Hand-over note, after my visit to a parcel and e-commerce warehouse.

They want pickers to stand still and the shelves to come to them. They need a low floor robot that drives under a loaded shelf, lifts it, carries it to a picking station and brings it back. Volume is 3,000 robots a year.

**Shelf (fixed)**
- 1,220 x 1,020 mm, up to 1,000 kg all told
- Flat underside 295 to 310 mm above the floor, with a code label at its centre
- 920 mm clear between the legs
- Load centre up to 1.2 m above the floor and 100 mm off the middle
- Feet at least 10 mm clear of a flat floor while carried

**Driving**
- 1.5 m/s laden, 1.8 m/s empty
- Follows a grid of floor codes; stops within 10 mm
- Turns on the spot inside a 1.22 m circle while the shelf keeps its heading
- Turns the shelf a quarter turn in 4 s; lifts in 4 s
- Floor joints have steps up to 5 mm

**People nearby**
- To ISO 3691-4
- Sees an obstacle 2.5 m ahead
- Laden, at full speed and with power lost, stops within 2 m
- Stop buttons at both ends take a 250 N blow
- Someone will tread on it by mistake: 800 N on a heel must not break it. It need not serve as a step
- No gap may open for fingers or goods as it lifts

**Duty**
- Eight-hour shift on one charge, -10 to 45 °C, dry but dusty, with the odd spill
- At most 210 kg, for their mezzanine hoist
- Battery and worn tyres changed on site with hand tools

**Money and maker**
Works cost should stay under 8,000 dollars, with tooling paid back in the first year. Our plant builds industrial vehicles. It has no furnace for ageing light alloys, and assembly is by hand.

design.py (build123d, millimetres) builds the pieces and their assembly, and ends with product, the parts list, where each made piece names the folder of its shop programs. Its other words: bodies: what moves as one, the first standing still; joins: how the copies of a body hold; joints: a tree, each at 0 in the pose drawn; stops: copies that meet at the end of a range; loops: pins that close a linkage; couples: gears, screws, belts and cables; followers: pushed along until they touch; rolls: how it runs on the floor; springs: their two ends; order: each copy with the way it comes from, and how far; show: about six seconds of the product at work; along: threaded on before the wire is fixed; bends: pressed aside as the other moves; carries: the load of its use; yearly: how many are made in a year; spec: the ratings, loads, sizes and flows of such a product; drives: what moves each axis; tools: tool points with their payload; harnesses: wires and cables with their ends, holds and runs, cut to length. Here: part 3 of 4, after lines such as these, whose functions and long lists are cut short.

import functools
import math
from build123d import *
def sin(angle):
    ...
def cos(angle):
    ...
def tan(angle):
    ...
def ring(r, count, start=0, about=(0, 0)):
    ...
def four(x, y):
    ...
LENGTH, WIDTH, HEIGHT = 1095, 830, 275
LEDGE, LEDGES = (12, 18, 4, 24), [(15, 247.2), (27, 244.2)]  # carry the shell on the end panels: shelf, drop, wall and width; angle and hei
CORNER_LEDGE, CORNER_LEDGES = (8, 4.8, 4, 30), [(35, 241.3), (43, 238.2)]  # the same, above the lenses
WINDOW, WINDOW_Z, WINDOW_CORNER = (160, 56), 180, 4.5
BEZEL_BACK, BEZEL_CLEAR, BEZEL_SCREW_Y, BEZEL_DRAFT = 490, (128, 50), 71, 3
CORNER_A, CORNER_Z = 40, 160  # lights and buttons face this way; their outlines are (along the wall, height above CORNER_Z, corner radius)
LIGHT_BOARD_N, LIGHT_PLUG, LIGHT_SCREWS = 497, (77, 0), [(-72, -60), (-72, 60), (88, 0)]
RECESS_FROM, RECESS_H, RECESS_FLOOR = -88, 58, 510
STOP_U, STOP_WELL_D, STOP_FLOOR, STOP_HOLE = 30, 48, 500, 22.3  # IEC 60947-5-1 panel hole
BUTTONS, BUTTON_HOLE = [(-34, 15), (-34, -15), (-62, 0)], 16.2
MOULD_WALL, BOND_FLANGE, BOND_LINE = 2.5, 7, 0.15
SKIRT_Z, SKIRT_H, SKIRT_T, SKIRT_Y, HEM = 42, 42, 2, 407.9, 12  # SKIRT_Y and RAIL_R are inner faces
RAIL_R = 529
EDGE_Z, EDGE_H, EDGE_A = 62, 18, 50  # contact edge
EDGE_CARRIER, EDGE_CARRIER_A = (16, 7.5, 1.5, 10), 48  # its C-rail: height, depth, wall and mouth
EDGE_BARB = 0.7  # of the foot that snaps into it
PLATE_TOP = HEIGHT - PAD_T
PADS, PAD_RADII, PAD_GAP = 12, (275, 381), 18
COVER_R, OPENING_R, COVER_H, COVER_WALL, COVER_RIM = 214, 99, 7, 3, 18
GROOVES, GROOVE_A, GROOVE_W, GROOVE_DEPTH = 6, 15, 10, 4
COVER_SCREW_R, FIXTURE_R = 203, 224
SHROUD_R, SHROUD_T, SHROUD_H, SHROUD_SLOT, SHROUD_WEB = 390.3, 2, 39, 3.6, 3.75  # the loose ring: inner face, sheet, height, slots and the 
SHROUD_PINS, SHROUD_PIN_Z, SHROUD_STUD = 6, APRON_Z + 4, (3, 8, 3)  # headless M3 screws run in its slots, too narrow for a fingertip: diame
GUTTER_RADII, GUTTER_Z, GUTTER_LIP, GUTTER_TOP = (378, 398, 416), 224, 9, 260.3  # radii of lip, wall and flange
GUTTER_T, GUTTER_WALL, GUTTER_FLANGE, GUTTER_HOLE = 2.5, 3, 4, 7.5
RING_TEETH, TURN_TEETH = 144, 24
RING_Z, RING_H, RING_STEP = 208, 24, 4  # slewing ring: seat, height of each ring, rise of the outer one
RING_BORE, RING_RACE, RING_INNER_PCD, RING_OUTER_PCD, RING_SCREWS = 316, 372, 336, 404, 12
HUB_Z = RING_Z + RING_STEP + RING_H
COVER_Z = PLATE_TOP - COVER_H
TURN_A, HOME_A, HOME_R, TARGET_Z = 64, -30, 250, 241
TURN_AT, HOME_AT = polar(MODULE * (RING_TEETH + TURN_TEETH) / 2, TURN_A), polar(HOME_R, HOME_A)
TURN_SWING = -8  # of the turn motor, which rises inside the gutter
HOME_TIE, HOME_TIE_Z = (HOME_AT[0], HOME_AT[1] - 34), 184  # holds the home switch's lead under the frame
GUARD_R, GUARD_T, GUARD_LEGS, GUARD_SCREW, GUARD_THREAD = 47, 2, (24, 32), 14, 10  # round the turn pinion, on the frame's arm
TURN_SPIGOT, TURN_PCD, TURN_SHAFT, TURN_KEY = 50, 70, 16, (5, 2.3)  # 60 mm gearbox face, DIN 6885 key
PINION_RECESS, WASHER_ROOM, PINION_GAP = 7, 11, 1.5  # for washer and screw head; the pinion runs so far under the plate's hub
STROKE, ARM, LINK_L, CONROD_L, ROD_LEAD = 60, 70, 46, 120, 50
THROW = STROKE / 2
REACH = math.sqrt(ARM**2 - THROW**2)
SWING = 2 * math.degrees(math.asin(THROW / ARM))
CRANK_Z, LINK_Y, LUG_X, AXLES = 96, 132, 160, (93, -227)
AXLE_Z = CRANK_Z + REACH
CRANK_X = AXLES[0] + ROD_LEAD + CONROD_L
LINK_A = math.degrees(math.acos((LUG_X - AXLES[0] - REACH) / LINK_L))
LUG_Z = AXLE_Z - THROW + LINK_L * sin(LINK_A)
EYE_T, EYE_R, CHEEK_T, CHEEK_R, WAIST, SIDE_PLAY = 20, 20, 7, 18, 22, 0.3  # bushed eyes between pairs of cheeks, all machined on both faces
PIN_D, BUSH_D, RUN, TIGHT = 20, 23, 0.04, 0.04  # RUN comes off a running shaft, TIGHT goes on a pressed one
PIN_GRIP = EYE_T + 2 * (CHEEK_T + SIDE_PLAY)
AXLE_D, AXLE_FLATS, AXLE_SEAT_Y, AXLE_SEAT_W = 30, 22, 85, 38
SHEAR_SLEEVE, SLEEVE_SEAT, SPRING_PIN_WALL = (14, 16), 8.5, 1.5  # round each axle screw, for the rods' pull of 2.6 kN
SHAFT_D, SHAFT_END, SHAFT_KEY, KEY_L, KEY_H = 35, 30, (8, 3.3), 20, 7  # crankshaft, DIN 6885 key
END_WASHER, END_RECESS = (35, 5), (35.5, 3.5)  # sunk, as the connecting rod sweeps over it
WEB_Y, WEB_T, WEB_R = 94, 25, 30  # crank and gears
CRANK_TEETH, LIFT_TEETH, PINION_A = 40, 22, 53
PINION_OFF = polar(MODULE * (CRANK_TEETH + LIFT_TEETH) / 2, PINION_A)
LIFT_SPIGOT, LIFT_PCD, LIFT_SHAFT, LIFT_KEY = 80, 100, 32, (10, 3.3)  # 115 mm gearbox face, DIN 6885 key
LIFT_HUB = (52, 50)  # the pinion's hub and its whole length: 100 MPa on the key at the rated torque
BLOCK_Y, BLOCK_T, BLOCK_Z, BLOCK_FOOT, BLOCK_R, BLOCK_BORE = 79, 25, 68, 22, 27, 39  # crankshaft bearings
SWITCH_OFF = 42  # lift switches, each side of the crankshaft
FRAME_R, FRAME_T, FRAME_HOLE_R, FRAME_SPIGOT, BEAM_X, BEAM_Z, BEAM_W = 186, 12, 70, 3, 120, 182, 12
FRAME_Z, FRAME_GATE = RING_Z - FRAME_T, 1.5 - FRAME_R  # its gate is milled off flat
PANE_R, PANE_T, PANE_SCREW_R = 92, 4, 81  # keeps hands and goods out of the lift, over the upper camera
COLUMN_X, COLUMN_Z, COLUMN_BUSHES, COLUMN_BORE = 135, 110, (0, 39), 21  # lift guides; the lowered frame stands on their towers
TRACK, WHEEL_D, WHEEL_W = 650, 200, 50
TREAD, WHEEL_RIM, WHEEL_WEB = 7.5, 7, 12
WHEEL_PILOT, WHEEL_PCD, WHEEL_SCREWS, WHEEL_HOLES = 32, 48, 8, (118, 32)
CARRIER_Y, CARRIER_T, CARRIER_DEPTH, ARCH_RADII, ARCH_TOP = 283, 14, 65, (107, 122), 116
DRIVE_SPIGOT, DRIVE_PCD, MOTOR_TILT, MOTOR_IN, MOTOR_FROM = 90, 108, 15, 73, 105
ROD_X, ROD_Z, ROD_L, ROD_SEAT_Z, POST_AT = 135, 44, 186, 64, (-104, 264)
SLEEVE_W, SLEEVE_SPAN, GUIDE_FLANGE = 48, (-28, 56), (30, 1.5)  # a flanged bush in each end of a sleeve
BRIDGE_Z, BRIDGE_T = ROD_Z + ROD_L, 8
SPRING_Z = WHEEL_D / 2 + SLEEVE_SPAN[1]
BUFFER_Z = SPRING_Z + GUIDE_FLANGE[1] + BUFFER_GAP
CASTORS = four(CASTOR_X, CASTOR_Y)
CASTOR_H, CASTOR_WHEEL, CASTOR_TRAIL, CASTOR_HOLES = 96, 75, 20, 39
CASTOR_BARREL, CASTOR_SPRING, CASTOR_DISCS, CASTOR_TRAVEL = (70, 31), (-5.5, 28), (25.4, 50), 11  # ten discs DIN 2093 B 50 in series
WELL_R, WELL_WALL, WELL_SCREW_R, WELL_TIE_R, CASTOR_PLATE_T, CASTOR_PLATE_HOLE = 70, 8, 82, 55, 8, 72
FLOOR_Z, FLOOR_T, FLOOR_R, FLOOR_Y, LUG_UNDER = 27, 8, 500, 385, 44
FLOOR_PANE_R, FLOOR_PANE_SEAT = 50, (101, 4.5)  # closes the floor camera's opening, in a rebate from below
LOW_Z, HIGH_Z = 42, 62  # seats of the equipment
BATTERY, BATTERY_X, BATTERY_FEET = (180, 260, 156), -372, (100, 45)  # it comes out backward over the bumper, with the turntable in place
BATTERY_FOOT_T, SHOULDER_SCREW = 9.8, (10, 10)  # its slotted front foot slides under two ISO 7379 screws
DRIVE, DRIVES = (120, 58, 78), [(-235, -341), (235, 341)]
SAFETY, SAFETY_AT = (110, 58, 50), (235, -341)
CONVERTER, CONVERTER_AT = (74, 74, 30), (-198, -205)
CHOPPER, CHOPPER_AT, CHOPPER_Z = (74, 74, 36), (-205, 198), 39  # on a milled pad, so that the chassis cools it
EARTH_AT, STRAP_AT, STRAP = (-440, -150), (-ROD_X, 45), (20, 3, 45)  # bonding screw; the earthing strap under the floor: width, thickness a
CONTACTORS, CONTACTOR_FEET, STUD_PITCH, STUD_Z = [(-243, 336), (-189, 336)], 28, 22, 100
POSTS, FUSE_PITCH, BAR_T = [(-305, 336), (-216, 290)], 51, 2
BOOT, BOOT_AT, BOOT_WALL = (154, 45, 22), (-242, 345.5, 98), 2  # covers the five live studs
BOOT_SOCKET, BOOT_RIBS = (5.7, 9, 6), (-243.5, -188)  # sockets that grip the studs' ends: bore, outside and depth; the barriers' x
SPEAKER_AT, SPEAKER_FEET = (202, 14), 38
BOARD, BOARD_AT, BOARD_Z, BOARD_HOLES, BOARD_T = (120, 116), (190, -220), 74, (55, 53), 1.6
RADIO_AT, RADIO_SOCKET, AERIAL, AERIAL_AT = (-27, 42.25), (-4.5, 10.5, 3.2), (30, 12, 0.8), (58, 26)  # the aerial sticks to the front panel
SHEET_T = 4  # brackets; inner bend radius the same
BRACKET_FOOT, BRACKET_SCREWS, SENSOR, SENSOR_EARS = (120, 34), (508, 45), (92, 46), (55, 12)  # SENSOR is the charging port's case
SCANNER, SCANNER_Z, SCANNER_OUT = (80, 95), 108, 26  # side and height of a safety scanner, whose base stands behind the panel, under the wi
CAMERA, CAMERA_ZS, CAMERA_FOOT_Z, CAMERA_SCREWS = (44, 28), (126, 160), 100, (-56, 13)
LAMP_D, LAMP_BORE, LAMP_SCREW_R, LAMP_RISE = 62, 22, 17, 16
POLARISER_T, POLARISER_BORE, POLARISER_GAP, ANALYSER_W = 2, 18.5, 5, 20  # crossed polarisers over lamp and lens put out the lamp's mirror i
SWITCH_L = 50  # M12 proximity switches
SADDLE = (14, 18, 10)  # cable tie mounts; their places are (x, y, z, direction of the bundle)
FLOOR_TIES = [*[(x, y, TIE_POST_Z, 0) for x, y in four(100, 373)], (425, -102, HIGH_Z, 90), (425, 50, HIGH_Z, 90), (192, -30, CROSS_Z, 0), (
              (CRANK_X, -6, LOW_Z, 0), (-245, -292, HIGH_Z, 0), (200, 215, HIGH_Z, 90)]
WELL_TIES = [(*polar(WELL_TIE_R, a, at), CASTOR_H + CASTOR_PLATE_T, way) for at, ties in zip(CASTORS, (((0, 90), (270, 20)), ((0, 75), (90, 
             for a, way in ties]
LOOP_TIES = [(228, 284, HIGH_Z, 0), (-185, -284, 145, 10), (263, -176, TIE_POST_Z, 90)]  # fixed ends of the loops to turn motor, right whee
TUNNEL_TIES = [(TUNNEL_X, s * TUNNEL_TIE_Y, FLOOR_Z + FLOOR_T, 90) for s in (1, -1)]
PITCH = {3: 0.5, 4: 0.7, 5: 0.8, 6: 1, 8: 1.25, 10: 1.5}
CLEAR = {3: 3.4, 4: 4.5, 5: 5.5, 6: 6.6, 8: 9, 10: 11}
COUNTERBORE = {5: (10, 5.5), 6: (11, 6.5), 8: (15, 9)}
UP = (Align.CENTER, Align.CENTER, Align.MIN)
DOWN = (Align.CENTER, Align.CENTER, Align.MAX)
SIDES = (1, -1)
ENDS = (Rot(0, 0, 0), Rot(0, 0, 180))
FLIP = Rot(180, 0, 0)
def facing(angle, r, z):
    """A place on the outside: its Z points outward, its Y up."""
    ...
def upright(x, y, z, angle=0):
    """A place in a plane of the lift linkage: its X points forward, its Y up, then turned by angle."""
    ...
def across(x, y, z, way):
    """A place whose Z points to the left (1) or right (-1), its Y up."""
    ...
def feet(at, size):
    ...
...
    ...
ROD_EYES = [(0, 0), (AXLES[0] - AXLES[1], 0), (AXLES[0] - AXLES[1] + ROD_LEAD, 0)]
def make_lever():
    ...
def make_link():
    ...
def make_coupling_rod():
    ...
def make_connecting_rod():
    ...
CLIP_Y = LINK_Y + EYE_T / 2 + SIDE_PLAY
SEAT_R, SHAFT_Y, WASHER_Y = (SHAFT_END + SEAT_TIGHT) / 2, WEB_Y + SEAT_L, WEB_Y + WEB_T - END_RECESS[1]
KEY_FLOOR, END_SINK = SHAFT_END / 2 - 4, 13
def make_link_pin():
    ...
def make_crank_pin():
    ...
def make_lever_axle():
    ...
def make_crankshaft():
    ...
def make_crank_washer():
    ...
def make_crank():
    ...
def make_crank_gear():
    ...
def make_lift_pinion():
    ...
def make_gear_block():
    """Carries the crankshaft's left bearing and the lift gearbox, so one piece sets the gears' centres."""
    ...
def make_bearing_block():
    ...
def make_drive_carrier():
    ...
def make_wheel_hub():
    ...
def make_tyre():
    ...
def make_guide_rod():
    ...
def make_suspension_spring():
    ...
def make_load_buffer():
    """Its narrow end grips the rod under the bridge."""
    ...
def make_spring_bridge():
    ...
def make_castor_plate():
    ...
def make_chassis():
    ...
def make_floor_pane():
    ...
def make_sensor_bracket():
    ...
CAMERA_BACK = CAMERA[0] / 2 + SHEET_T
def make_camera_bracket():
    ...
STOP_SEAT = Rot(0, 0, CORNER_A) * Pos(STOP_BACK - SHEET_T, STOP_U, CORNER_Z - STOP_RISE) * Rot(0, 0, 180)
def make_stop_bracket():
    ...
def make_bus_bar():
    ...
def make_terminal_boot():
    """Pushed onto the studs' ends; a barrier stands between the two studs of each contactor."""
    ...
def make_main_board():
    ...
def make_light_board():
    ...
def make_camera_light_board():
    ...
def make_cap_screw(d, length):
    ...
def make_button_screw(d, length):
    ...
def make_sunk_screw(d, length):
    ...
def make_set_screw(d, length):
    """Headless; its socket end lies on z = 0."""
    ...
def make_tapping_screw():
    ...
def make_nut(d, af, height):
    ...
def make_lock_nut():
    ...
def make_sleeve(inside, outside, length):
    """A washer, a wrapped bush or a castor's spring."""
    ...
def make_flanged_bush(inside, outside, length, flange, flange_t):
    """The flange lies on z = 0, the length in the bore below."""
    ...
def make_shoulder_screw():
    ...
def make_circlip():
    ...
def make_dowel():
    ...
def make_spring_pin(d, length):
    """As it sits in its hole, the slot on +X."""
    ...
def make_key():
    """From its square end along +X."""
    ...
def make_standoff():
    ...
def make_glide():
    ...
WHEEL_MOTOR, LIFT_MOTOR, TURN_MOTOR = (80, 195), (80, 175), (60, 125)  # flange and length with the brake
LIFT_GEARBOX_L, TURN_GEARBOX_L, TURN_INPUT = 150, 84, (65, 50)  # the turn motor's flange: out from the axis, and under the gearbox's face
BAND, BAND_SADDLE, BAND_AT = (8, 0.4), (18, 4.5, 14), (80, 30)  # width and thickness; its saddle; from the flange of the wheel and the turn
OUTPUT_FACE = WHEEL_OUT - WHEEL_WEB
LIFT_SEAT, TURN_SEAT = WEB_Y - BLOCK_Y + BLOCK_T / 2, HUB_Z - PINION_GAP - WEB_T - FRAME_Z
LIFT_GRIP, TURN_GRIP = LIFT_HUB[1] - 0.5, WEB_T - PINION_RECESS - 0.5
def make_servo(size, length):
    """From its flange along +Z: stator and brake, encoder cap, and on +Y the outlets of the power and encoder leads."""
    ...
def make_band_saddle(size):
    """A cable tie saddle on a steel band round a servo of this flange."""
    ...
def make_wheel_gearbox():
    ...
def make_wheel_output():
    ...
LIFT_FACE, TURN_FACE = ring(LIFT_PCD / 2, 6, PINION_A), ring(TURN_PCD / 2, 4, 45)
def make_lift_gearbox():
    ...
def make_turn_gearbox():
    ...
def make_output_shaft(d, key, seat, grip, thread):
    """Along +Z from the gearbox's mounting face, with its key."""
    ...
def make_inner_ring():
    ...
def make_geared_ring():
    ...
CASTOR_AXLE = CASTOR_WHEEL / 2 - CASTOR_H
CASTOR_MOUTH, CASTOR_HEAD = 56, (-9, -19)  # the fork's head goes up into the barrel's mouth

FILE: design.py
def make_castor_top():
    with BuildPart() as top:
        with BuildSketch():
            RectangleRounded(2 * CASTOR_HOLES + 20, 2 * CASTOR_HOLES + 20, 10)
            with Locations(*four(CASTOR_HOLES, CASTOR_HOLES)):
                Circle(CLEAR[8] / 2, mode=Mode.SUBTRACT)
        extrude(amount=-8)
        Cylinder(CASTOR_BARREL[0] / 2, CASTOR_BARREL[1], align=UP)
        chamfer(top.edges().group_by(Axis.Z)[-1], 2)
        Cylinder(32, CASTOR_SPRING[1], align=UP, mode=Mode.SUBTRACT)
        bore(CASTOR_MOUTH, 8)
    return top.part


def make_castor_plunger():
    with BuildPart() as plunger:
        Cylinder(31.97, CASTOR_SPRING[1] - CASTOR_TRAVEL, align=UP)
        Cylinder(CASTOR_MOUTH / 2 - 0.03, -CASTOR_HEAD[0], align=DOWN)
        Cylinder(14.97, -CASTOR_HEAD[1] - 2, align=DOWN)
        with Locations((0, 0, CASTOR_SPRING[0])):
            Cylinder(CASTOR_DISCS[1] / 2 + 0.3, CASTOR_SPRING[1], align=UP, mode=Mode.SUBTRACT)
    return plunger.part

def make_castor_fork():
    with BuildPart() as fork:
        top, under = CASTOR_HEAD
        with Locations((0, 0, top)):
            Cylinder(CASTOR_MOUTH / 2 - 1, top - under, align=DOWN)
            bore(30, top - under - 2)
        extrude(Plane.XZ * rounded([(24, under, 0), (-24, under, 0), (-CASTOR_TRAIL - 14, CASTOR_AXLE - 14, 12), (10 - CASTOR_TRAIL, CASTOR_AXLE - 14, 12)]), 9, both=True)
        with Locations(upright(-CASTOR_TRAIL, 0, CASTOR_AXLE)):
            Hole(7.5)
    return fork.part


def make_castor_wheels():
    with BuildPart() as pair:
        with Locations((0, 0, 20.5), (0, 0, -20.5)):
            Cylinder(CASTOR_WHEEL / 2, 22)
        fillet(pair.edges().filter_by(GeomType.CIRCLE), 3)
        Cylinder(7.47, 66)
    return pair.part


# ---- Bought electrics
SOCKET_H = 4
DRIVE_SOCKETS = {"power": (47, 38, 19), "motor A": (27, 22, 11), "encoder A": (9, 16, 10), "encoder B": (-9, 16, 10), "motor B": (-27, 22, 11), "bus": (-48, 19, 10)}  # x, size
BATTERY_SOCKETS = {"power": (-50, 1, 57, 28), "charge": (-40, -1, 24, 13), "bus": (20, -1, 16, 10), "control": (45, -1, 13, 8)}  # x, side, size
BATTERY_SOCKET_Z = 115
SAFETY_SOCKETS = {"front": (39, 57, 13.4), "link": (13, 49, 13.4), "drive": (-13, 27, 13.4), "rear": (-39, 57, 13.4)}  # x, size
CONVERTER_SOCKETS = [Pos(0, 20) * facing(180, CONVERTER[0] / 2, 16), across(-20, -CONVERTER[1] / 2, 16, -1)]  # in and out
FOOT_T = 3


def jack(width, thickness):
    """A socket's collar on each current place."""
    Box(width, thickness, SOCKET_H, align=UP)
    Box(width - 2, thickness - 2, SOCKET_H, align=UP, mode=Mode.SUBTRACT)


def cased(size, sockets=(), fins=0):
    """A case with a foot at each end."""
    with BuildPart() as case:
        Box(*size, align=UP)
        fillet(case.edges().filter_by(Axis.Z), 3)
        if fins:
            with Locations((0, 0, 8)), GridLocations(8, size[1], fins, 2):
                Box(4, 10, size[2], align=UP, mode=Mode.SUBTRACT)
        Box(size[0] + 28, 24, FOOT_T, align=UP)
        with Locations(*at_height(feet((0, 0), size), FOOT_T)):
            bore(CLEAR[5], FOOT_T)
        for x, width, thickness in sockets:
            with Locations((x, 0, size[2])):
                jack(thickness, width)
    return case.part


def make_servo_drive():
    return cased(DRIVE, DRIVE_SOCKETS.values(), 13)


def make_safety_controller():
    return cased(SAFETY, SAFETY_SOCKETS.values())


def make_braking_chopper():
    return cased(CHOPPER)


def make_converter():
    with BuildPart() as converter:
        add(cased(CONVERTER))
        with Locations((0, 0, CONVERTER[2])), GridLocations(8, 0, 8, 1):
            Box(4, CONVERTER[1], 6, align=DOWN, mode=Mode.SUBTRACT)
        with Locations(*CONVERTER_SOCKETS):
            jack(13, 10)
    return converter.part


def make_battery():
    with BuildPart() as battery:
        Box(2 * BATTERY_FEET[0] + 18, 2 * BATTERY_FEET[1] + 30, BATTERY_FOOT_T, align=UP)
        with BuildSketch():
            with Locations(*[(BATTERY_FEET[0], s * BATTERY_FEET[1]) for s in SIDES]):
                SlotCenterPoint((10, 0), (0, 0), SHOULDER_SCREW[0] + 0.5)
        extrude(amount=BATTERY_FOOT_T, mode=Mode.SUBTRACT)
        chamfer(battery.edges().group_by(Axis.X)[-1], 1.5)
        with Locations(*[(-BATTERY_FEET[0], s * BATTERY_FEET[1], BATTERY_FOOT_T) for s in SIDES]):
            bore(CLEAR[8], BATTERY_FOOT_T)
        with BuildSketch():
            RectangleRounded(*BATTERY[:2], 6)
        extrude(amount=BATTERY[2])
        with Locations(*at_height(ring(80, 2, 90), BATTERY[2])):
            Box(100, 40, 16, align=DOWN, mode=Mode.SUBTRACT)
            Box(100, 14, 4, align=DOWN)
        for x, side, width, thickness in BATTERY_SOCKETS.values():
            with Locations(across(x, side * BATTERY[1] / 2, BATTERY_SOCKET_Z, side)):
                jack(width, thickness)
    return battery.part


STUD_H, STUD_L = STUD_Z - LOW_Z, 16


def make_contactor():
    with BuildPart() as contactor:
        Cylinder(22, STUD_H - 3, align=UP)
        fillet(contactor.edges().group_by(Axis.Z)[-1], 2)
        with BuildSketch():
            SlotCenterToCenter(2 * CONTACTOR_FEET, 12, rotation=90)
        extrude(amount=FOOT_T)
        with Locations(*at_height(ring(CONTACTOR_FEET, 2, 90), FOOT_T)):
            bore(CLEAR[5], FOOT_T)
        with Locations(*ring(STUD_PITCH / 2, 2)):
            Cylinder(7, STUD_H, align=UP)
            Cylinder(6 / 2, STUD_H + STUD_L, align=UP)
    return contactor.part


def make_terminal_post():
    with BuildPart() as post:
        with BuildSketch():
            RegularPolygon(13, 6)
        extrude(amount=STUD_H - 8)
        Cylinder(8, STUD_H, align=UP)
        with Locations((0, 0, -8)):
            Cylinder(6 / 2, STUD_H + STUD_L + 8, align=UP)
    return post.part


def make_stud_cap():
    """Grips the end of the 0 V stud, which lies on z = 0, and shrouds its nut."""
    with BuildPart() as cap:
        revolve(section((0, 2), (7, 2), (8, 1), (8, -7), (6.2, -7), (6.2, -4), (BOOT_SOCKET[0] / 2, -4), (BOOT_SOCKET[0] / 2, 0), (0, 0)), Axis.Z)
    return cap.part


def make_fuse():
    with BuildPart() as fuse:
        with BuildSketch():
            SlotCenterToCenter(FUSE_PITCH, 16)
            with Locations(*ring(FUSE_PITCH / 2, 2)):
                Circle(CLEAR[6] / 2, mode=Mode.SUBTRACT)
        extrude(amount=BAR_T)
        with Locations((0, 0, -2)):
            Box(26, 18, 10, align=UP)
    return fuse.part


LUG_T, EYELET_T = 1.2, 0.8  # ring terminals of the wires and of the precharge resistor


def make_precharge_resistor():
    """Bridges the second contactor: one eyelet lies on the bus bar, the other on the drives' terminals."""
    span = CONTACTORS[1][0] - CONTACTORS[0][0]
    with BuildPart() as resistor:
        with Locations((span / 2, 22, 0)):
            Box(26, 10, 10, align=UP)
        for x, toward, z in ((0, span / 2 - 10, BAR_T), (span, span / 2 + 10, 3 * LUG_T)):
            with BuildSketch(Plane.XY.offset(z)):
                SlotCenterPoint(((x + toward) / 2, 10), (x, 0), 4)
                with Locations((x, 0)):
                    Circle(6)
                    Circle(CLEAR[6] / 2, mode=Mode.SUBTRACT)
            extrude(amount=EYELET_T)
    return resistor.part


def make_speaker():
    with BuildPart() as speaker:
        revolve(section((0, 0), (30, 0), (30, 34), (26, 34), (8, 26), (0, 28)), Axis.Z)
        with BuildSketch():
            SlotCenterToCenter(2 * SPEAKER_FEET, 14)
        extrude(amount=FOOT_T)
        with Locations(*at_height(ring(SPEAKER_FEET, 2), FOOT_T)):
            bore(CLEAR[5], FOOT_T)
    return speaker.part


PORT_BACK, EAR_T = 14, 4
SCANNER_BASE, SCANNER_HOOD = 53, 10  # heights under and over its optics


def window_ears():
    """Of what stands in an end window: Z outward from the bracket's face."""
    with BuildPart() as ears:
        with Locations(*ring(SENSOR_EARS[0] - 5, 2)):
            Box(22, 2 * SENSOR_EARS[1] + 12, EAR_T, align=UP)
        with Locations(*at_height(four(*SENSOR_EARS), EAR_T)):
            bore(CLEAR[4], EAR_T)
    return ears.part


def make_scanner():
    side, height = SCANNER
    seat = Plane((0, SCANNER_Z - WINDOW_Z, SCANNER_OUT - side / 2), x_dir=(1, 0, 0), z_dir=(0, 1, 0))
    with BuildPart() as scanner:
        with BuildSketch(seat):
            RectangleRounded(side, side, 8)
        extrude(amount=height)
        with Locations(seat.location * Pos(0, -14, SCANNER_BASE)):
            Box(side, side, height - SCANNER_BASE - SCANNER_HOOD, align=UP, mode=Mode.SUBTRACT)
        with Locations(seat.location * Pos(0, 0, SCANNER_BASE)):
            Box(side, side / 2, 4, align=UP)
            Cylinder(side / 2 - 3, 6, align=UP)
            Cone(28, 35, height - SCANNER_BASE - SCANNER_HOOD, align=UP)
        add(window_ears())
    return scanner.part


def make_charging_port():
    with BuildPart() as port:
        with BuildSketch(Plane.XY.offset(-PORT_BACK)):
            RectangleRounded(*SENSOR, 3)
        extrude(amount=PORT_BACK + 24)
        add(window_ears())
        with BuildSketch(Plane.XY.offset(24)):
            RectangleRounded(SENSOR[0] - 6, SENSOR[1] - 6, 8)
        extrude(amount=20, dir=(0, 0, -1), taper=15, mode=Mode.SUBTRACT)
        for r, x in ((5, 24), (2, 11)):
            with Locations(*ring(x, 2)):
                Cylinder(r, 16, align=UP)
        Cylinder(4, 20, align=UP)
    return port.part


def make_camera():
    side, depth = CAMERA
    with BuildPart() as camera:
        Box(side, side, depth)
        fillet(camera.edges().filter_by(Axis.Z), 3)
        Cylinder(9, depth / 2 + 24, align=UP)
        with Locations((0, 0, depth / 2 + 24)):
            bore(13, 2)
        with Locations(*at_height(ring(LAMP_SCREW_R, 2, 90), depth / 2 + LAMP_RISE)):
            Cylinder(3, LAMP_RISE, align=DOWN)
            bore(3, 8)
        with Locations(*[Pos(-side / 2, y) * Rot(0, -90, 0) for _, y in CAMERA_FEET]):
            bore(4, 9)
        with Locations(facing(0, side / 2, 0)):
            jack(13, 10)
    return camera.part


@functools.cache
def make_tie_mount():
    with BuildPart() as mount:
        Box(*SADDLE, align=UP)
        chamfer(mount.edges().filter_by(Axis.X).group_by(Axis.Z)[-1], 1.5)
        with Locations((0, 0, 6.6)):
            Box(5.6, SADDLE[1], 2.2, mode=Mode.SUBTRACT)
        with Locations((0, 0, SADDLE[2])):
            bore(8.2, SADDLE[2] - FOOT_T)
            bore(CLEAR[4], SADDLE[2])
    return mount.part


def make_aerial():
    with BuildPart() as aerial:
        Box(*AERIAL, align=DOWN)
        Box(8, 4, 3, align=DOWN)
    return aerial.part


def make_earthing_strap():
    """As it trails on the floor; its screw on the origin, under the chassis."""
    width, t, trail = STRAP
    with BuildPart() as strap:
        extrude(Plane.XZ * rounded([(10, 0, 0), (-15, 0, 8 + t), (-trail - t * sin(45), t * cos(45) - FLOOR_Z, 0), (-trail, -FLOOR_Z, 0), (t * tan(20) - 15, -t, 8), (10, -t, 0)]), width / 2, both=True)
        bore(CLEAR[5], t)
    return strap.part


def make_proximity_switch():
    with BuildPart() as switch:
        Cylinder(12 / 2, SWITCH_L - 6, align=DOWN)
        Cylinder(5, SWITCH_L, align=DOWN)
    return switch.part


STOP_DEEP, BUTTON_DEEP = 44, 30


def make_stop_body():
    with BuildPart() as body:
        revolve(section((0, 11), (14.5, 11), (14.5, 0), (11, 0), (11, -13), (10.5, -13), (10.5, -STOP_DEEP), (0, -STOP_DEEP)), Axis.Z)
        with Locations((0, 0, 11)):
            bore(18.1, 10)
    return body.part


def make_stop_head():
    with BuildPart() as head:
        revolve(Plane.XZ * rounded([(0, 6, 0), (9, 6, 0), (9, 17, 0), (20, 17, 1.5), (20, 31, 4), (0, 32, 0)]), Axis.Z)
    return head.part


def make_push_button():
    with BuildPart() as button:
        revolve(section((0, 2.3), (6, 2.3), (6, 1.5), (7, 1.5), (7, 2), (8, 2), (9, 1), (9, 0), (8, 0), (8, -15), (7, -15), (7, -BUTTON_DEEP), (0, -BUTTON_DEEP)), Axis.Z)
    return button.part


def make_contact_edge():
    """Its barbed foot snaps into the carrier; the end caps turn in to the bumper rail."""
    (_, depth, wall, mouth), nose = EDGE_CARRIER, LENGTH / 2 - RAIL_R - SKIRT_T
    foot = [(depth + 1, mouth / 2 - 0.1), (depth - wall, mouth / 2 - 0.1), (depth - wall, mouth / 2 + EDGE_BARB), (depth - 2 * wall, mouth / 2 - 0.5)]
    with BuildPart() as edge:
        add(round_rail(Plane.XZ * rounded([(0, -EDGE_H / 2, 0), (nose, 1 - EDGE_H / 2, 7), (nose, EDGE_H / 2 - 1, 7), (0, EDGE_H / 2, 0)]), EDGE_A))
        add(round_rail(section(*four(depth, EDGE_H)), EDGE_CARRIER_A + 0.05), mode=Mode.SUBTRACT)
        add(round_rail(section(*foot, *[(x, -z) for x, z in foot[::-1]]), EDGE_CARRIER_A - 0.5))
        with Locations(*[facing(s * EDGE_A, LENGTH / 2, EDGE_Z) * Rot(0, 45, 0) for s in SIDES]):
            Box(14, 2 * EDGE_H, 14, mode=Mode.SUBTRACT)
        with Locations(EDGE_LEAD):
            Cylinder(4, 12, align=UP)
    return edge.part


# ---- Where the pieces stand
UNITS = [across(0, s * CARRIER_Y, WHEEL_D / 2, s) for s in SIDES]
GEARBOXES = [UNITS[0] * Rot(0, 0, MOTOR_TILT), UNITS[1] * Rot(0, 0, 180 - MOTOR_TILT)]
WHEELS = [u * Pos(0, 0, OUTPUT_FACE) for u in UNITS]
WHEEL_MOTORS = [Pos(0, s * (CARRIER_Y - MOTOR_IN)) * facing(180, 0, WHEEL_D / 2) * Rot(-MOTOR_TILT, 0, 0) * Pos(0, 0, MOTOR_FROM) for s in SIDES]
CASTOR_SEATS = [Pos(x, y, CASTOR_H) for x, y in CASTORS]
CORNERS = [(x, lug, s) for s in SIDES for x, lug in zip(AXLES, (LUG_X, -LUG_X))]
LEVERS = [upright(x, s * LINK_Y, AXLE_Z, -SWING / 2) for x, _, s in CORNERS]
CHEEKS = [s * (EYE_T / 2 + SIDE_PLAY + CHEEK_T / 2) for s in SIDES]
LOW_EYES = [(x + REACH, s * LINK_Y, AXLE_Z - THROW, s) for x, _, s in CORNERS]
ROD_PIN_EYES = [(AXLES[1] - THROW + x, s * LINK_Y, CRANK_Z, s) for s in SIDES for x, _ in ROD_EYES]
TOP_EYES = [(lug, s * LINK_Y, LUG_Z, s) for _, lug, s in CORNERS]
PINNED = [across(*eye) for eye in LOW_EYES + ROD_PIN_EYES + TOP_EYES]
JOURNALS = [across(x, s * LINK_Y, AXLE_Z, s) for x, _, s in CORNERS] + [across(CRANK_X - THROW, s * LINK_Y, CRANK_Z, s) for s in SIDES]
CRANKSHAFT = upright(CRANK_X, 0, CRANK_Z)
GEAR_BLOCK, BEARING_BLOCK = [upright(CRANK_X, s * BLOCK_Y, CRANK_Z) for s in SIDES]
LIFT_GEARBOX = GEAR_BLOCK * Pos(*PINION_OFF, BLOCK_T / 2)
TURN_GEARBOX = Pos(*TURN_AT, FRAME_Z) * Rot(0, 0, TURN_SWING) * FLIP
LIFT_SERVO, TURN_SERVO = LIFT_GEARBOX * Pos(0, 0, LIFT_GEARBOX_L), Pos(*TURN_AT) * facing(TURN_SWING, TURN_INPUT[0], FRAME_Z - TURN_INPUT[1]) * Rot(0, 0, -90)
BANDS = {"Wheel motor band": (WHEEL_MOTORS[1] * Pos(0, 0, BAND_AT[0]), WHEEL_MOTOR[0]), "Turn motor band": (TURN_SERVO * Pos(0, 0, BAND_AT[1]), TURN_MOTOR[0])}


def meshed(angle, wheel, teeth):
    """How far a pinion is turned to mesh, at that angle round a wheel."""
    return Rot(0, 0, angle + 180 + 180 / teeth + angle * wheel / teeth)


LIFT_OUTPUT = LIFT_GEARBOX * meshed(PINION_A, CRANK_TEETH, LIFT_TEETH) * FLIP
TURN_OUTPUT = Pos(*TURN_AT, FRAME_Z) * meshed(TURN_A, RING_TEETH, TURN_TEETH)
SWITCHES = [across(CRANK_X + s * SWITCH_OFF, 2 - WEB_Y, CRANK_Z, -1) for s in SIDES] + [Pos(*HOME_AT, HUB_Z)]
SWITCH_NUTS = [across(CRANK_X + s * SWITCH_OFF, BLOCK_T / 2 - BLOCK_Y, CRANK_Z, 1) for s in SIDES] + [Pos(*HOME_AT, RING_Z)]
LEFT_LIGHTS, RIGHT_LIGHTS = [[e * facing(s * CORNER_A, 0, CORNER_Z) for e in ENDS] for s in SIDES]
LIGHT_BOARDS = [p * Pos(0, 0, LIGHT_BOARD_N - BOARD_T) * Rot(0, 0, a) for lights, a in ((LEFT_LIGHTS, 0), (RIGHT_LIGHTS, 180)) for p in lights]
STOPS = [p * Pos(STOP_U, 0, STOP_FLOOR) for p in LEFT_LIGHTS]
PUSHES = [p * Pos(u, v, RECESS_FLOOR) for p in LEFT_LIGHTS for u, v in BUTTONS]
WINDOWS = [e * facing(0, BEZEL_BACK, WINDOW_Z) for e in ENDS]
CAMERAS = [Pos(0, 0, CAMERA_ZS[0]) * FLIP, Pos(0, 0, CAMERA_ZS[1])]
LAMPS = [c * Pos(0, 0, CAMERA[1] / 2 + LAMP_RISE) for c in CAMERAS]
FILTERS = [p * Pos(0, 0, BOARD_T + POLARISER_GAP) for p in LAMPS]
CRANK_ENDS = [across(CRANK_X, s * (WASHER_Y + END_WASHER[1]), CRANK_Z, s) for s in SIDES]
STRAP_SEAT = Pos(*STRAP_AT, FLOOR_Z - STRAP[1]) * FLIP
SERVO_DRIVES = [Pos(*DRIVES[0], LOW_Z) * Rot(0, 0, 180), Pos(*DRIVES[1], LOW_Z) * Rot(0, 0, 180)]
AERIAL_SEAT = WING_SCREWS[3] * Pos(*AERIAL_AT)
CORNER_SEATS = [e * ledge_place(s * a, z) for e in ENDS for s in SIDES for a, z in CORNER_LEDGES]
SADDLES = [Pos(x, y, z) * Rot(0, 0, a) for x, y, z, a in FLOOR_TIES + WELL_TIES + LOOP_TIES + TUNNEL_TIES] + [Pos(*HOME_TIE, HOME_TIE_Z) * FLIP * Rot(0, 0, 90)]
MOUNTS = [(LOW_SCREWS, LOW_Z + FOOT_T), (HIGH_SCREWS[:2], HIGH_Z + FOOT_T), (HIGH_SCREWS[2:], HIGH_Z + SHEET_T), (CAMERA_FEET, CAMERA_FOOT_Z + SHEET_T),
          (CHOPPER_FEET, CHOPPER_Z + FOOT_T)]
STUD_STACKS = [BAR_T + LUG_T, BAR_T, BAR_T + EYELET_T, BAR_T, 3 * LUG_T + EYELET_T, 4 * LUG_T]  # what lies under each nut

if __name__ == "__main__":
    end_panel, left_lens, right_lens, button_panel, bezel = make_end_panel(), make_left_lens(), make_right_lens(), make_button_panel(), make_bezel()
    rail, skirt, edge, pad, sensor_bracket = make_bumper_rail(), make_side_skirt(), make_contact_edge(), make_pad(), make_sensor_bracket()
    carrier, hub, tyre, rod, spring, bridge = make_drive_carrier(), make_wheel_hub(), make_tyre(), make_guide_rod(), make_suspension_spring(), make_spring_bridge()
    gearbox, output, motor = make_wheel_gearbox(), make_wheel_output(), make_servo(*WHEEL_MOTOR)
    castor_plate, castor_top, castor_fork, castor_wheels = make_castor_plate(), make_castor_top(), make_castor_fork(), make_castor_wheels()
    lever, link, coupling_rod, connecting_rod, axle = make_lever(), make_link(), make_coupling_rod(), make_connecting_rod(), make_lever_axle()
    link_pin, crank_pin, circlip, dowel, key = make_link_pin(), make_crank_pin(), make_circlip(), make_dowel(), make_key()
    crank_bush, guide_bush = make_flanged_bush(SHAFT_D, BLOCK_BORE, 24, 47, 2), make_flanged_bush(PIN_D, BUSH_D, EYE_T, *GUIDE_FLANGE)
    buffer, shoulder_screw, corner_ledge = make_load_buffer(), make_shoulder_screw(), make_corner_ledge()
    bush, light_board, lamp, camera, switch = make_sleeve(PIN_D, BUSH_D, EYE_T), make_light_board(), make_camera_light_board(), make_camera(), make_proximity_switch()
    drive, contactor, post, stop_body, stop_head, push = make_servo_drive(), make_contactor(), make_terminal_post(), make_stop_body(), make_stop_head(), make_push_button()
    stop_bracket, wing_tab, ledge, castor_plunger = make_stop_bracket(), make_wing_tab(), make_shell_ledge(), make_castor_plunger()
    edge_carrier, gutter, crank_washer, polariser, analyser = make_edge_carrier(), make_gutter(), make_crank_washer(), make_lamp_polariser(), make_lens_polariser()
    assembly = Compound(children=[
        Location() * make_chassis(),  # Chassis-1
        Location() * make_shell(),  # Shell-1
        *[e * end_panel for e in ENDS],  # End panel
        *[p * left_lens for p in LEFT_LIGHTS],  # Left lens
        *[p * right_lens for p in RIGHT_LIGHTS],  # Right lens
        *[p * button_panel for p in LEFT_LIGHTS],  # Button panel
        *[e * MIDDLE * bezel for e in ENDS],  # Bezel
        *[p * wing_tab for p in WING_SCREWS],  # Wing tab
        *[p * make_sunk_screw(5, 12) for p in WING_SCREWS],  # Wing screw
        *[e * ledge_place(s * a, z) * ledge for e in ENDS for a, z in LEDGES for s in SIDES],  # Shell ledge
        *[p * corner_ledge for p in CORNER_SEATS],  # Corner ledge
        AERIAL_SEAT * make_aerial(),  # Aerial-1
        *[e * rail for e in ENDS],  # Bumper rail
        *[across(0, s * SKIRT_Y, SKIRT_Z, s) * skirt for s in SIDES],  # Side skirt
        *[e * edge for e in ENDS],  # Contact edge
        *[e * edge_carrier for e in ENDS],  # Edge carrier
        *[e * Pos(0, 0, GUTTER_Z) * gutter for e in ENDS],  # Gutter
        *[Pos(x, y, STANDOFF_Z) * make_standoff() for x, y in WELL_STANDOFFS + RIM_STANDOFFS],  # Standoff
        *[Pos(x, y, GUTTER_Z + GUTTER_FLANGE) * make_button_screw(6, 12) for x, y in WELL_STANDOFFS + RIM_STANDOFFS],  # Gutter screw
        *[Pos(x, y, GUTTER_Z + GUTTER_T) * make_glide() for x, y in ring(SHROUD_R + SHROUD_T / 2, 4, 45)],  # Glide
        *[p * make_button_screw(5, 16) for p in PANEL_SCREWS + FLANK_SCREWS],  # Cover screw
        *[p * Pos(0, 0, SKIRT_T + EDGE_CARRIER[2]) * make_button_screw(5, 12) for p in RAIL_SEATS],  # Rail screw
        *[p * light_board for p in LIGHT_BOARDS],  # Light board
        *[p * Pos(x, y) * FLIP * make_tapping_screw() for p in LIGHT_BOARDS for x, y in LIGHT_SCREWS],  # Light screw
        *[p * stop_body for p in STOPS],  # Emergency stop button
        *[p * stop_head for p in STOPS],  # Emergency stop head
        *[p * Pos(0, 0, -MOULD_WALL) * FLIP * make_nut(22, 26, 6) for p in STOPS],  # Emergency stop nut
        *[p * push for p in PUSHES[:-1]],  # Push button
        *[p * Pos(0, 0, -MOULD_WALL) * FLIP * make_nut(16, 18, 3) for p in PUSHES[:-1]],  # Push button nut
        PUSHES[-1] * push,  # Power button-1
        PUSHES[-1] * Pos(0, 0, -MOULD_WALL) * FLIP * make_nut(16, 18, 3),  # Power button nut-1
        *[e * Pos(BEZEL_BACK, 0, HIGH_Z) * sensor_bracket for e in ENDS],  # Sensor bracket
        WINDOWS[0] * make_scanner(),  # Laser scanner-1
        WINDOWS[1] * make_charging_port(),  # Charging port-1
        *[w * Pos(x, y, EAR_T) * make_button_screw(4, 8) for w in WINDOWS for x, y in four(*SENSOR_EARS)],  # Sensor screw
        *[w * Pos(s * BEZEL_SCREW_Y, 0, MOULD_WALL) * make_button_screw(4, 8) for w in WINDOWS for s in SIDES],  # Bezel screw

        Location() * make_turntable_plate(),  # Turntable plate-1
        Pos(0, 0, SHROUD_Z) * make_guard_ring(),  # Guard ring-1
        *[p * Pos(0, 0, SHROUD_STUD[2]) * make_set_screw(*SHROUD_STUD[:2]) for p in SHROUD_SCREWS],  # Guard ring screw
        *[Pos(0, 0, PLATE_TOP) * Rot(0, 0, 360 * k / PADS) * pad for k in range(PADS)],  # Pad
        Pos(0, 0, COVER_Z) * Rot(0, 0, GROOVE_A) * make_centre_cover(),  # Centre cover-1
        *[Pos(x, y, COVER_Z + COVER_WALL) * make_button_screw(4, 10) for x, y in ring(COVER_SCREW_R, GROOVES, GROOVE_A)],  # Centre screw
        *[Pos(x, y, COVER_Z - COUNTERBORE[8][1]) * make_cap_screw(8, 35) for x, y in ring(RING_OUTER_PCD / 2, RING_SCREWS)],  # Plate screw
        Pos(*HOME_AT, TARGET_Z) * FLIP * make_button_screw(5, 12),  # Home target screw-1
        Pos(0, 0, RING_Z) * make_inner_ring(),  # Slewing bearing inner ring-1
        Pos(0, 0, RING_Z + RING_STEP) * make_geared_ring(),  # Slewing bearing gear ring-1
        *[Pos(x, y, RING_Z + RING_H) * make_cap_screw(8, 35) for x, y in ring(RING_INNER_PCD / 2, RING_SCREWS)],  # Ring screw
        TURN_GEARBOX * make_turn_gearbox(),  # Turn gearbox-1
        TURN_SERVO * make_servo(*TURN_MOTOR),  # Turn motor-1
        BANDS["Turn motor band"][0] * make_band_saddle(TURN_MOTOR[0]),  # Turn motor band-1
        TURN_OUTPUT * make_output_shaft(TURN_SHAFT, TURN_KEY, TURN_SEAT, TURN_GRIP, 5),  # Turn output shaft-1
        TURN_OUTPUT * Pos(0, 0, TURN_SEAT) * make_turn_pinion(),  # Turn pinion-1
        TURN_OUTPUT * Pos(0, 0, TURN_SEAT + WEB_T - PINION_RECESS) * make_sleeve(5.3, 25, 1.5),  # Turn pinion washer-1
        TURN_OUTPUT * Pos(0, 0, TURN_SEAT + WEB_T - PINION_RECESS + 1.5) * make_cap_screw(5, 16),  # Turn pinion screw-1
        *[Pos(x, y, RING_Z - COUNTERBORE[5][1]) * make_cap_screw(5, 16) for x, y in TURN_SCREWS],  # Turn gearbox screw
        GUARD * make_pinion_guard(),  # Pinion guard-1

        *[GUARD * p * Pos(0, 0, GUARD_T) * make_button_screw(4, 10) for p in GUARD_SCREWS],  # Guard screw

        Location() * make_lift_frame(),  # Lift frame-1
        Pos(0, 0, RING_Z + FRAME_SPIGOT) * make_camera_pane(),  # Camera pane-1
        *[Pos(x, y, RING_Z + FRAME_SPIGOT + PANE_T) * make_button_screw(4, 10) for x, y in PANE_SCREWS],  # Pane screw
        *[p * lever for p in LEVERS],  # Lever
        *[upright(x, y + c, z, LINK_A) * link for x, y, z, _ in LOW_EYES for c in CHEEKS],  # Link
        *[upright(AXLES[1] - THROW, s * LINK_Y + c, CRANK_Z) * coupling_rod for s in SIDES for c in CHEEKS],  # Coupling rod
        *[upright(CRANK_X - THROW - CONROD_L, s * LINK_Y, CRANK_Z) * connecting_rod for s in SIDES],  # Connecting rod
        *[p * Pos(0, 0, -PIN_GRIP / 2) * link_pin for p in PINNED],  # Link pin
        *[p * Pos(0, 0, -EYE_T / 2) * bush for p in PINNED + JOURNALS],  # Bush
        *[Pos(x, y, COLUMN_Z + z) * bush for x, y in COLUMNS for z in COLUMN_BUSHES],  # Bush
        *[p * Pos(0, 0, PIN_GRIP / 2 + 0.05) * circlip for p in PINNED],  # Circlip
        *[p * Pos(0, 0, CLIP_Y - LINK_Y + 0.05) * circlip for p in JOURNALS],  # Circlip
        *[upright(x, 0, AXLE_Z) * axle for x in AXLES],  # Lever axle
        *[Pos(x, y, AXLE_Z + AXLE_FLATS / 2) * make_cap_screw(10, 50) for x, y in AXLE_SEATS],  # Axle screw
        *[Pos(x, y, AXLE_Z - (AXLE_FLATS + SHEAR_SLEEVE[1]) / 2) * make_spring_pin(*SHEAR_SLEEVE) for x, y in AXLE_SEATS],  # Axle spring pin
        CRANKSHAFT * make_crankshaft(),  # Crankshaft-1
        CRANKSHAFT * Pos(0, 0, -WEB_Y) * FLIP * make_crank_gear(),  # Crank gear-1
        CRANKSHAFT * Pos(0, 0, WEB_Y) * make_crank(),  # Crank-1
        *[CRANKSHAFT * Pos(KEY_FLOOR, 0, -s * SHAFT_Y) * Rot(0, 90, 90 + 90 * s) * key for s in SIDES],  # Key
        *[p * crank_washer for p in CRANK_ENDS],  # Crank washer
        *[p * make_sunk_screw(10, 25) for p in CRANK_ENDS],  # Crank screw
        *[across(CRANK_X - THROW, s * WEB_Y, CRANK_Z, s) * crank_pin for s in SIDES],  # Crank pin
        *[across(CRANK_X, s * (BLOCK_Y + BLOCK_T / 2), CRANK_Z, s) * crank_bush for s in SIDES],  # Crankshaft bush
        GEAR_BLOCK * make_gear_block(),  # Gearbox block-1
        BEARING_BLOCK * make_bearing_block(),  # Bearing block-1
        *[Pos(x, y, BLOCK_Z + BLOCK_FOOT) * make_cap_screw(10, 40) for x, y in BLOCK_SCREWS],  # Block screw
        *[Pos(x, y, BLOCK_Z - 10) * dowel for x, y in DOWELS[::2]],  # Dowel
        *[Pos(x, y, BLOCK_Z - 10) * Rot(0, 0, 90) * make_spring_pin(8, 20) for x, y in DOWELS[1::2]],  # Block spring pin
        LIFT_GEARBOX * make_lift_gearbox(),  # Lift gearbox-1
        LIFT_SERVO * make_servo(*LIFT_MOTOR),  # Lift motor-1
        LIFT_OUTPUT * make_output_shaft(LIFT_SHAFT, LIFT_KEY, LIFT_SEAT, LIFT_GRIP, 8),  # Lift output shaft-1
        LIFT_OUTPUT * Pos(0, 0, LIFT_SEAT) * make_lift_pinion(),  # Lift pinion-1
        LIFT_OUTPUT * Pos(0, 0, LIFT_SEAT + LIFT_HUB[1]) * make_sleeve(8.4, 40, 1.5),  # Lift pinion washer-1
        LIFT_OUTPUT * Pos(0, 0, LIFT_SEAT + LIFT_HUB[1] + 1.5) * make_button_screw(8, 20),  # Lift pinion screw-1
        *[GEAR_BLOCK * Pos(x, y, -BLOCK_T / 2) * FLIP * make_cap_screw(8, 40) for x, y in LIFT_SCREWS],  # Lift gearbox screw
        *[p * switch for p in SWITCHES],  # Proximity switch
        *[p * make_nut(12, 18, 6) for p in SWITCH_NUTS],  # Switch nut

        *[u * carrier for u in UNITS],  # Drive carrier
        *[g * gearbox for g in GEARBOXES],  # Wheel gearbox
        *[m * motor for m in WHEEL_MOTORS],  # Wheel motor
        BANDS["Wheel motor band"][0] * make_band_saddle(WHEEL_MOTOR[0]),  # Wheel motor band-1
        *[u * output for u in UNITS],  # Wheel output flange
        *[u * Pos(x, y, CARRIER_T - COUNTERBORE[6][1]) * make_cap_screw(6, 16) for u in UNITS for x, y in ring(DRIVE_PCD / 2, 6)],  # Carrier screw
        *[w * hub for w in WHEELS],  # Wheel hub
        *[w * tyre for w in WHEELS],  # Tyre
        *[w * Pos(x, y, WHEEL_WEB) * make_cap_screw(6, 20) for w in WHEELS for x, y in ring(WHEEL_PCD / 2, WHEEL_SCREWS)],  # Wheel screw
        *[Pos(x, y, WHEEL_D / 2 + z) * turn * guide_bush for x, y in SPRING_RODS for z, turn in zip(SLEEVE_SPAN, (FLIP, Location()))],  # Guide bush
        *[Pos(x, y, SPRING_Z) * spring for x, y in SPRING_RODS],  # Suspension spring
        *[Pos(x, y, BUFFER_Z) * buffer for x, y in SPRING_RODS],  # Load buffer
        *[Pos(x, y, ROD_Z) * rod for x, y in RODS + COLUMNS],  # Guide rod
        *[Pos(x, y, FLOOR_Z + COUNTERBORE[8][1]) * FLIP * make_cap_screw(8, 20) for x, y in RODS + COLUMNS],  # Rod screw
        *[Pos(0, 0, BRIDGE_Z + BRIDGE_T / 2) * Rot(a, 0, 0) * bridge for a in (0, 180)],  # Bridge plate
        *[Pos(x, y, BRIDGE_Z + BRIDGE_T) * make_cap_screw(8, 20) for x, y in RODS],  # Bridge screw
        *[c * castor_plate for c in CASTOR_SEATS],  # Castor plate
        *[c * castor_top for c in CASTOR_SEATS],  # Castor top
        *[c * castor_plunger for c in CASTOR_SEATS],  # Castor plunger
        *[c * Pos(0, 0, CASTOR_SPRING[0]) * make_sleeve(*CASTOR_DISCS, CASTOR_SPRING[1] - CASTOR_SPRING[0]) for c in CASTOR_SEATS],  # Castor spring
        *[c * castor_fork for c in CASTOR_SEATS],  # Castor fork
        *[c * upright(-CASTOR_TRAIL, 0, CASTOR_AXLE) * castor_wheels for c in CASTOR_SEATS],  # Castor wheel
        *[c * Pos(x, y, -8) * FLIP * make_button_screw(8, 16) for c in CASTOR_SEATS for x, y in four(CASTOR_HOLES, CASTOR_HOLES)],  # Castor screw
        *[Pos(x, y, CASTOR_H + CASTOR_PLATE_T) * make_cap_screw(8, 20) for x, y in WELL_SCREWS if (x, y) not in STOP_SCREWS],  # Well screw
        *[e * STOP_SEAT * stop_bracket for e in ENDS],  # Stop bracket
        *[Pos(x, y, CASTOR_H + CASTOR_PLATE_T + SHEET_T) * make_cap_screw(8, 25) for x, y in STOP_SCREWS],  # Stop bracket screw

        Pos(BATTERY_X, 0, HIGH_Z) * make_battery(),  # Battery-1
        *[Pos(x, y, HIGH_Z + BATTERY_FOOT_T) * make_cap_screw(8, 25) for x, y in BATTERY_SCREWS],  # Battery screw
        *[Pos(x, y, HIGH_Z) * shoulder_screw for x, y in BATTERY_STUDS],  # Shoulder screw
        *[p * drive for p in SERVO_DRIVES],  # Servo drive
        Pos(*SAFETY_AT, LOW_Z) * make_safety_controller(),  # Safety controller-1
        Pos(*CONVERTER_AT, HIGH_Z) * make_converter(),  # Converter-1
        Pos(*CHOPPER_AT, CHOPPER_Z) * Rot(0, 0, 90) * make_braking_chopper(),  # Braking chopper-1
        Pos(*EARTH_AT, HIGH_Z + EYELET_T) * make_cap_screw(5, 10),  # Earth screw-1
        Pos(*STRAP_AT, FLOOR_Z) * make_earthing_strap(),  # Earthing strap-1
        STRAP_SEAT * make_sleeve(5.3, 15, 1.2),  # Strap washer-1
        STRAP_SEAT * Pos(0, 0, 1.2) * make_button_screw(5, 12),  # Strap screw-1
        Pos(*SPEAKER_AT, LOW_Z) * make_speaker(),  # Speaker-1
        *[Pos(x, y, LOW_Z) * contactor for x, y in CONTACTORS],  # Contactor
        *[Pos(x, y, LOW_Z) * post for x, y in POSTS],  # Terminal post
        Pos(POSTS[0][0] + FUSE_PITCH / 2, POSTS[0][1], STUD_Z) * make_fuse(),  # Fuse-1
        Pos((CONTACTORS[0][0] + CONTACTORS[1][0]) / 2, CONTACTORS[0][1], STUD_Z) * make_bus_bar(),  # Bus bar-1
        Pos(*STUDS[2], STUD_Z) * make_precharge_resistor(),  # Precharge resistor-1
        *[Pos(x, y, STUD_Z + stack) * make_lock_nut() for (x, y), stack in zip(STUDS, STUD_STACKS)],  # Terminal nut
        Pos(*BOOT_AT) * make_terminal_boot(),  # Terminal boot-1
        Pos(*POSTS[1], STUD_Z + STUD_L) * make_stud_cap(),  # Stud cap-1
        *[Pos(x, y, z) * make_cap_screw(5, 12) for points, z in MOUNTS for x, y in points],  # Mounting screw
        Pos(*BOARD_AT, BOARD_Z) * make_main_board(),  # Main board-1
        *[Pos(x, y, BOARD_Z + BOARD_T) * make_cap_screw(3, 8) for x, y in BOARD_SCREWS],  # Board screw
        Pos(-CAMERA_BACK, 0, CAMERA_FOOT_Z) * Rot(0, 0, 180) * make_camera_bracket(),  # Camera bracket-1
        Pos(0, 0, FLOOR_Z + FLOOR_PANE_SEAT[1] - PANE_T) * make_floor_pane(),  # Floor pane-1
        *[c * camera for c in CAMERAS],  # Camera
        *[Pos(0, y) * facing(180, CAMERA_BACK, z) * make_button_screw(4, 10) for z in CAMERA_ZS for _, y in CAMERA_FEET],  # Camera screw
        *[p * lamp for p in LAMPS],  # Camera light board
        *[p * Pos(x, y, BOARD_T) * make_sleeve(3.2, 6, POLARISER_GAP) for p in LAMPS for x, y in ring(LAMP_SCREW_R, 2, 90)],  # Lamp spacer
        *[p * Rot(0, 0, 90) * polariser for p in FILTERS],  # Lamp polariser
        *[p * Pos(0, 0, POLARISER_T) * analyser for p in FILTERS],  # Lens polariser
        *[p * Pos(x, y, 2 * POLARISER_T) * make_cap_screw(3, 16) for p in FILTERS for x, y in ring(LAMP_SCREW_R, 2, 90)],  # Lamp screw
        *[p * make_tie_mount() for p in SADDLES],  # Tie mount
        *[p * Pos(0, 0, FOOT_T) * make_button_screw(4, 10) for p in SADDLES],  # Tie mount screw
    ])


# ---- Product
def of(piece, *numbers):
    return [f"{piece}-{n}" for n in numbers]


def every(piece, last, first=1):
    return of(piece, *range(first, last + 1))


def share(piece, count, k):
    """The k-th set of count copies."""
    return every(piece, count * k, count * (k - 1) + 1)


def spot(place, x=0, y=0, z=0):
    return [round(v, 3) for v in (place * Pos(x, y, z)).position]


def way(place, x=0, y=0, z=1):
    return [round(v, 5) for v in (place * Pos(x, y, z)).position - place.position]


def made(folder, material, finish):
    return {"folder": folder, "material": material, "finish": finish}


def bought(name, material, finish, grams, threads=()):
    return {"bought": name, "material": material, "finish": finish, "grams": grams, "threads": list(threads)}


def threads(d, points, z0, z1, male=False, pitch=None):
    return [{"male": male, "d": d, "pitch": pitch or PITCH[d], "from": [x, y, z0], "to": [x, y, z1]} for x, y in points]


def put(copies, source=(0, 0, 1), travel=260):
    return {"put": [copies] if isinstance(copies, str) else copies, "from": list(source), "travel": travel}


def group(name, first, *steps):
    return {"group": name, "steps": [{"put": [first] if isinstance(first, str) else first}, *steps]}


def hinge(name, on, at, axis, **more):
    return {"name": name, "type": "hinge", "on": on, "moves": name, "at": list(at[:3]), "axis": list(axis), **more}


def slide(name, at, travel, on="chassis"):
    return {"name": name, "type": "slide", "on": on, "moves": name, "at": list(at), "axis": [0, 0, 1], "range": travel}


X, Y, Z, BELOW, RIGHT, CENTRE = (1, 0, 0), (0, 1, 0), (0, 0, 1), (0, 0, -1), (0, -1, 0), [(0, 0)]
HANDS = [(1, "left", 1), (2, "right", -1)]
CORNER_NAMES = ["front left", "rear left", "front right", "rear right"]
CAST = "aluminium A356"  # comes from the foundry in T6, ready for machining
PLATE, ALLOY, GEAR, SHEET = "structural steel S355", "alloy steel 42CrMo4", "case-hardening steel 16MnCr5", "steel DC01"
EXTRUDED = "aluminium 6063-T6"
SILVER, BLACK, OPAL = "#a9adae paint", "#1b1c1f plastic", "#e4e8ee plastic"
WHEEL_DRIVE = "48 V 1000 W 3.2 N m servo motor with encoder and spring-applied 4 N m brake on a right-angle planetary gearbox 15:1, flange output on taper roller bearings"
LIFT_DRIVE = "48 V 750 W 2.4 N m servo motor with encoder and spring-applied 3.2 N m brake on a planetary gearbox 160:1, 32 mm output on taper roller bearings for 9 kN, 14 kN peak"
TURN_DRIVE = "48 V 400 W 1.27 N m servo motor with multi-turn absolute encoder and spring-applied 1.3 N m brake on a right-angle planetary gearbox 20:1"
SLEWING = "four-point ball slewing bearing 316 x 438 x 28, sealed, outer gear module 3, 144 teeth"
STOP = "emergency stop button 22 mm, 40 mm head, twist release, 2 NC, low one-piece body"
PUSH = "stainless ring-lit momentary button M16 x 1, 24 V, with three-pole socket"
POWER = "stainless ring-lit latching button M16 x 1, 24 V, with four-pole socket"
SWITCH = "inductive proximity switch M12 x 50, range 4 mm, 24 V PNP, with lead"
CASTOR = "sprung and damped twin-wheel swivel castor 75, polyurethane, plate 98 x 98, 450 kg; preload 300 N, 550 N/mm falling to 350, on its stop after 11 mm at 5100 N"

PIECES = {
    "Chassis": made("chassis", CAST, "#26272a paint"), "Shell": made("shell", "ABS", SILVER), "End panel": made("end_panel", "ABS", BLACK),
    "Left lens": made("left_lens", "PC", OPAL), "Right lens": made("right_lens", "PC", OPAL),
    "Button panel": made("button_panel", "ABS", BLACK), "Bezel": made("bezel", "ABS", BLACK),
    "Wing tab": made("wing_tab", SHEET, "zinc steel"), "Shell ledge": made("shell_ledge", "ABS", BLACK), "Corner ledge": made("corner_ledge", "ABS", BLACK),
    "Stop bracket": made("stop_bracket", SHEET, "black paint"), "Pinion guard": made("pinion_guard", SHEET, "zinc steel"),
    "Camera pane": made("camera_pane", "acrylic", "clear"), "Floor pane": made("floor_pane", "acrylic", "clear"),
    "Bumper rail": made("bumper_rail", SHEET, SILVER), "Side skirt": made("side_skirt", SHEET, SILVER),
    "Edge carrier": made("edge_carrier", EXTRUDED, "aluminium"), "Gutter": made("gutter", EXTRUDED, "aluminium"), "Guard ring": made("guard_ring", SHEET, "#3a3b3c paint"),
    "Lamp polariser": made("lamp_polariser", "acrylic", "clear"), "Lens polariser": made("lens_polariser", "acrylic", "clear"),
    "Terminal boot": made("terminal_boot", "silicone", "#b8322a rubber"), "Crank washer": made("crank_washer", ALLOY, "blackened steel"),
    "Turntable plate": made("turntable_plate", CAST, "#3a3b3c paint"), "Pad": made("pad", "rubber NBR", "#444546 rubber"), "Centre cover": made("centre_cover", "ABS", "#3a3b3c plastic"),
    "Turn pinion": made("turn_pinion", GEAR, "blackened steel"), "Lift pinion": made("lift_pinion", GEAR, "blackened steel"), "Crank gear": made("crank_gear", GEAR, "blackened steel"),
    "Lift frame": made("lift_frame", CAST, "#26272a paint"), "Lever": made("lever", PLATE, "zinc steel"), "Link": made("link", PLATE, "zinc steel"),
    "Coupling rod": made("coupling_rod", PLATE, "zinc steel"), "Connecting rod": made("connecting_rod", PLATE, "zinc steel"), "Crank": made("crank", ALLOY, "blackened steel"),
    "Link pin": made("link_pin", ALLOY, "ground steel"), "Crank pin": made("crank_pin", ALLOY, "ground steel"),
    "Lever axle": made("lever_axle", ALLOY, "blackened steel"), "Crankshaft": made("crankshaft", ALLOY, "ground steel"),
    "Gearbox block": made("gear_block", PLATE, "zinc steel"), "Bearing block": made("bearing_block", PLATE, "zinc steel"),
    "Drive carrier": made("drive_carrier", CAST, "aluminium"), "Wheel hub": made("wheel_hub", "cast iron", "cast iron"), "Tyre": made("tyre", "TPU", "#b98a4a plastic"),
    "Guide rod": made("guide_rod", "hardened shaft steel", "ground steel"), "Suspension spring": made("suspension_spring", "spring steel", "blackened steel"),
    "Load buffer": made("load_buffer", "TPU", "#b98a4a plastic"), "Bridge plate": made("spring_bridge", PLATE, "zinc steel"), "Castor plate": made("castor_plate", PLATE, "zinc steel"),
    "Sensor bracket": made("sensor_bracket", SHEET, "black paint"), "Camera bracket": made("camera_bracket", SHEET, "black paint"), "Bus bar": made("bus_bar", "copper", "copper"),
    "Main board": made("main_board", "FR4", "green"), "Light board": made("light_board", "FR4", "white"), "Camera light board": made("camera_light_board", "FR4", "black"),

    "Wheel gearbox": bought(WHEEL_DRIVE, "steel", "aluminium", 4600, threads(6, ring(DRIVE_PCD / 2, 12, MOTOR_TILT), 0, -10)),
    "Wheel motor": bought(WHEEL_DRIVE, "steel", "black paint", 3900),
    "Wheel output flange": bought(WHEEL_DRIVE, "steel", "ground steel", 550, threads(6, ring(WHEEL_PCD / 2, WHEEL_SCREWS), OUTPUT_FACE, OUTPUT_FACE - 12)),
    "Lift gearbox": bought(LIFT_DRIVE, "steel", "aluminium", 7500, threads(8, LIFT_FACE, 0, 22)), "Lift motor": bought(LIFT_DRIVE, "steel", "black paint", 3300),
    "Lift output shaft": bought(LIFT_DRIVE, "steel", "ground steel", 680, threads(8, CENTRE, LIFT_SEAT + LIFT_GRIP, LIFT_SEAT + LIFT_GRIP - 20)),
    "Turn gearbox": bought(TURN_DRIVE, "steel", "aluminium", 2100, threads(5, TURN_FACE, 0, 13)), "Turn motor": bought(TURN_DRIVE, "steel", "black paint", 1600),
    "Turn output shaft": bought(TURN_DRIVE, "steel", "ground steel", 110, threads(5, CENTRE, TURN_SEAT + TURN_GRIP, TURN_SEAT + TURN_GRIP - 20)),
    "Slewing bearing inner ring": bought(SLEWING, "bearing steel", "ground steel", 5300),
    "Slewing bearing gear ring": bought(SLEWING, "bearing steel", "blackened steel", 6600, threads(8, ring(RING_OUTER_PCD / 2, RING_SCREWS), RING_H, 0)),
    **{name: bought(CASTOR, material, finish, grams) for name, material, finish, grams in (
        ("Castor top", "steel", "zinc steel", 850), ("Castor plunger", "steel", "ground steel", 295), ("Castor fork", "steel", "zinc steel", 400),
        ("Castor spring", "spring steel", "blackened steel", 230), ("Castor wheel", "polyurethane", "#2b2b2b plastic", 580))},
    "Battery": bought("lithium-ion battery pack 48 V 40 Ah, 80 A, with BMS, thermistors, CAN, on-off input, fused 5 A outlet and fused, pilot-switched 40 A inlet", "aluminium", "#35507a paint", 14000),
    "Servo drive": bought("two-axis servo drive 48 V, 2 x 25 A, 75 A peak, CANopen, 24 V logic supply, two brake outputs, two-channel safe stop (SS1, STO), safe speed and position outputs",
                          "aluminium", "#4a4d52 paint", 850),
    "Safety controller": bought("safety controller 24 V, 16 inputs, 12 short-circuit-proof outputs, with reset and contactor monitoring", "PC", "#e0b81c plastic", 280),
    "Converter": bought("DC-DC converter 48 V to 24 V 6 A, input fused", "aluminium", "aluminium", 300),
    "Braking chopper": bought("braking chopper (shunt regulator) for 48 V, on at 56 V, 35 A, with 1.6 ohm resistor and thermal cut-out: 150 W on a heat sink, 3 kJ a pulse", "aluminium", "aluminium", 380),
    "Earthing strap": bought("antistatic earthing strap 20 x 3, conductive rubber, under 100 kilohm", "rubber", "black rubber", 5),
    "Stud cap": bought("push-on insulating cap for M6 terminal studs", "rubber", "black rubber", 1),
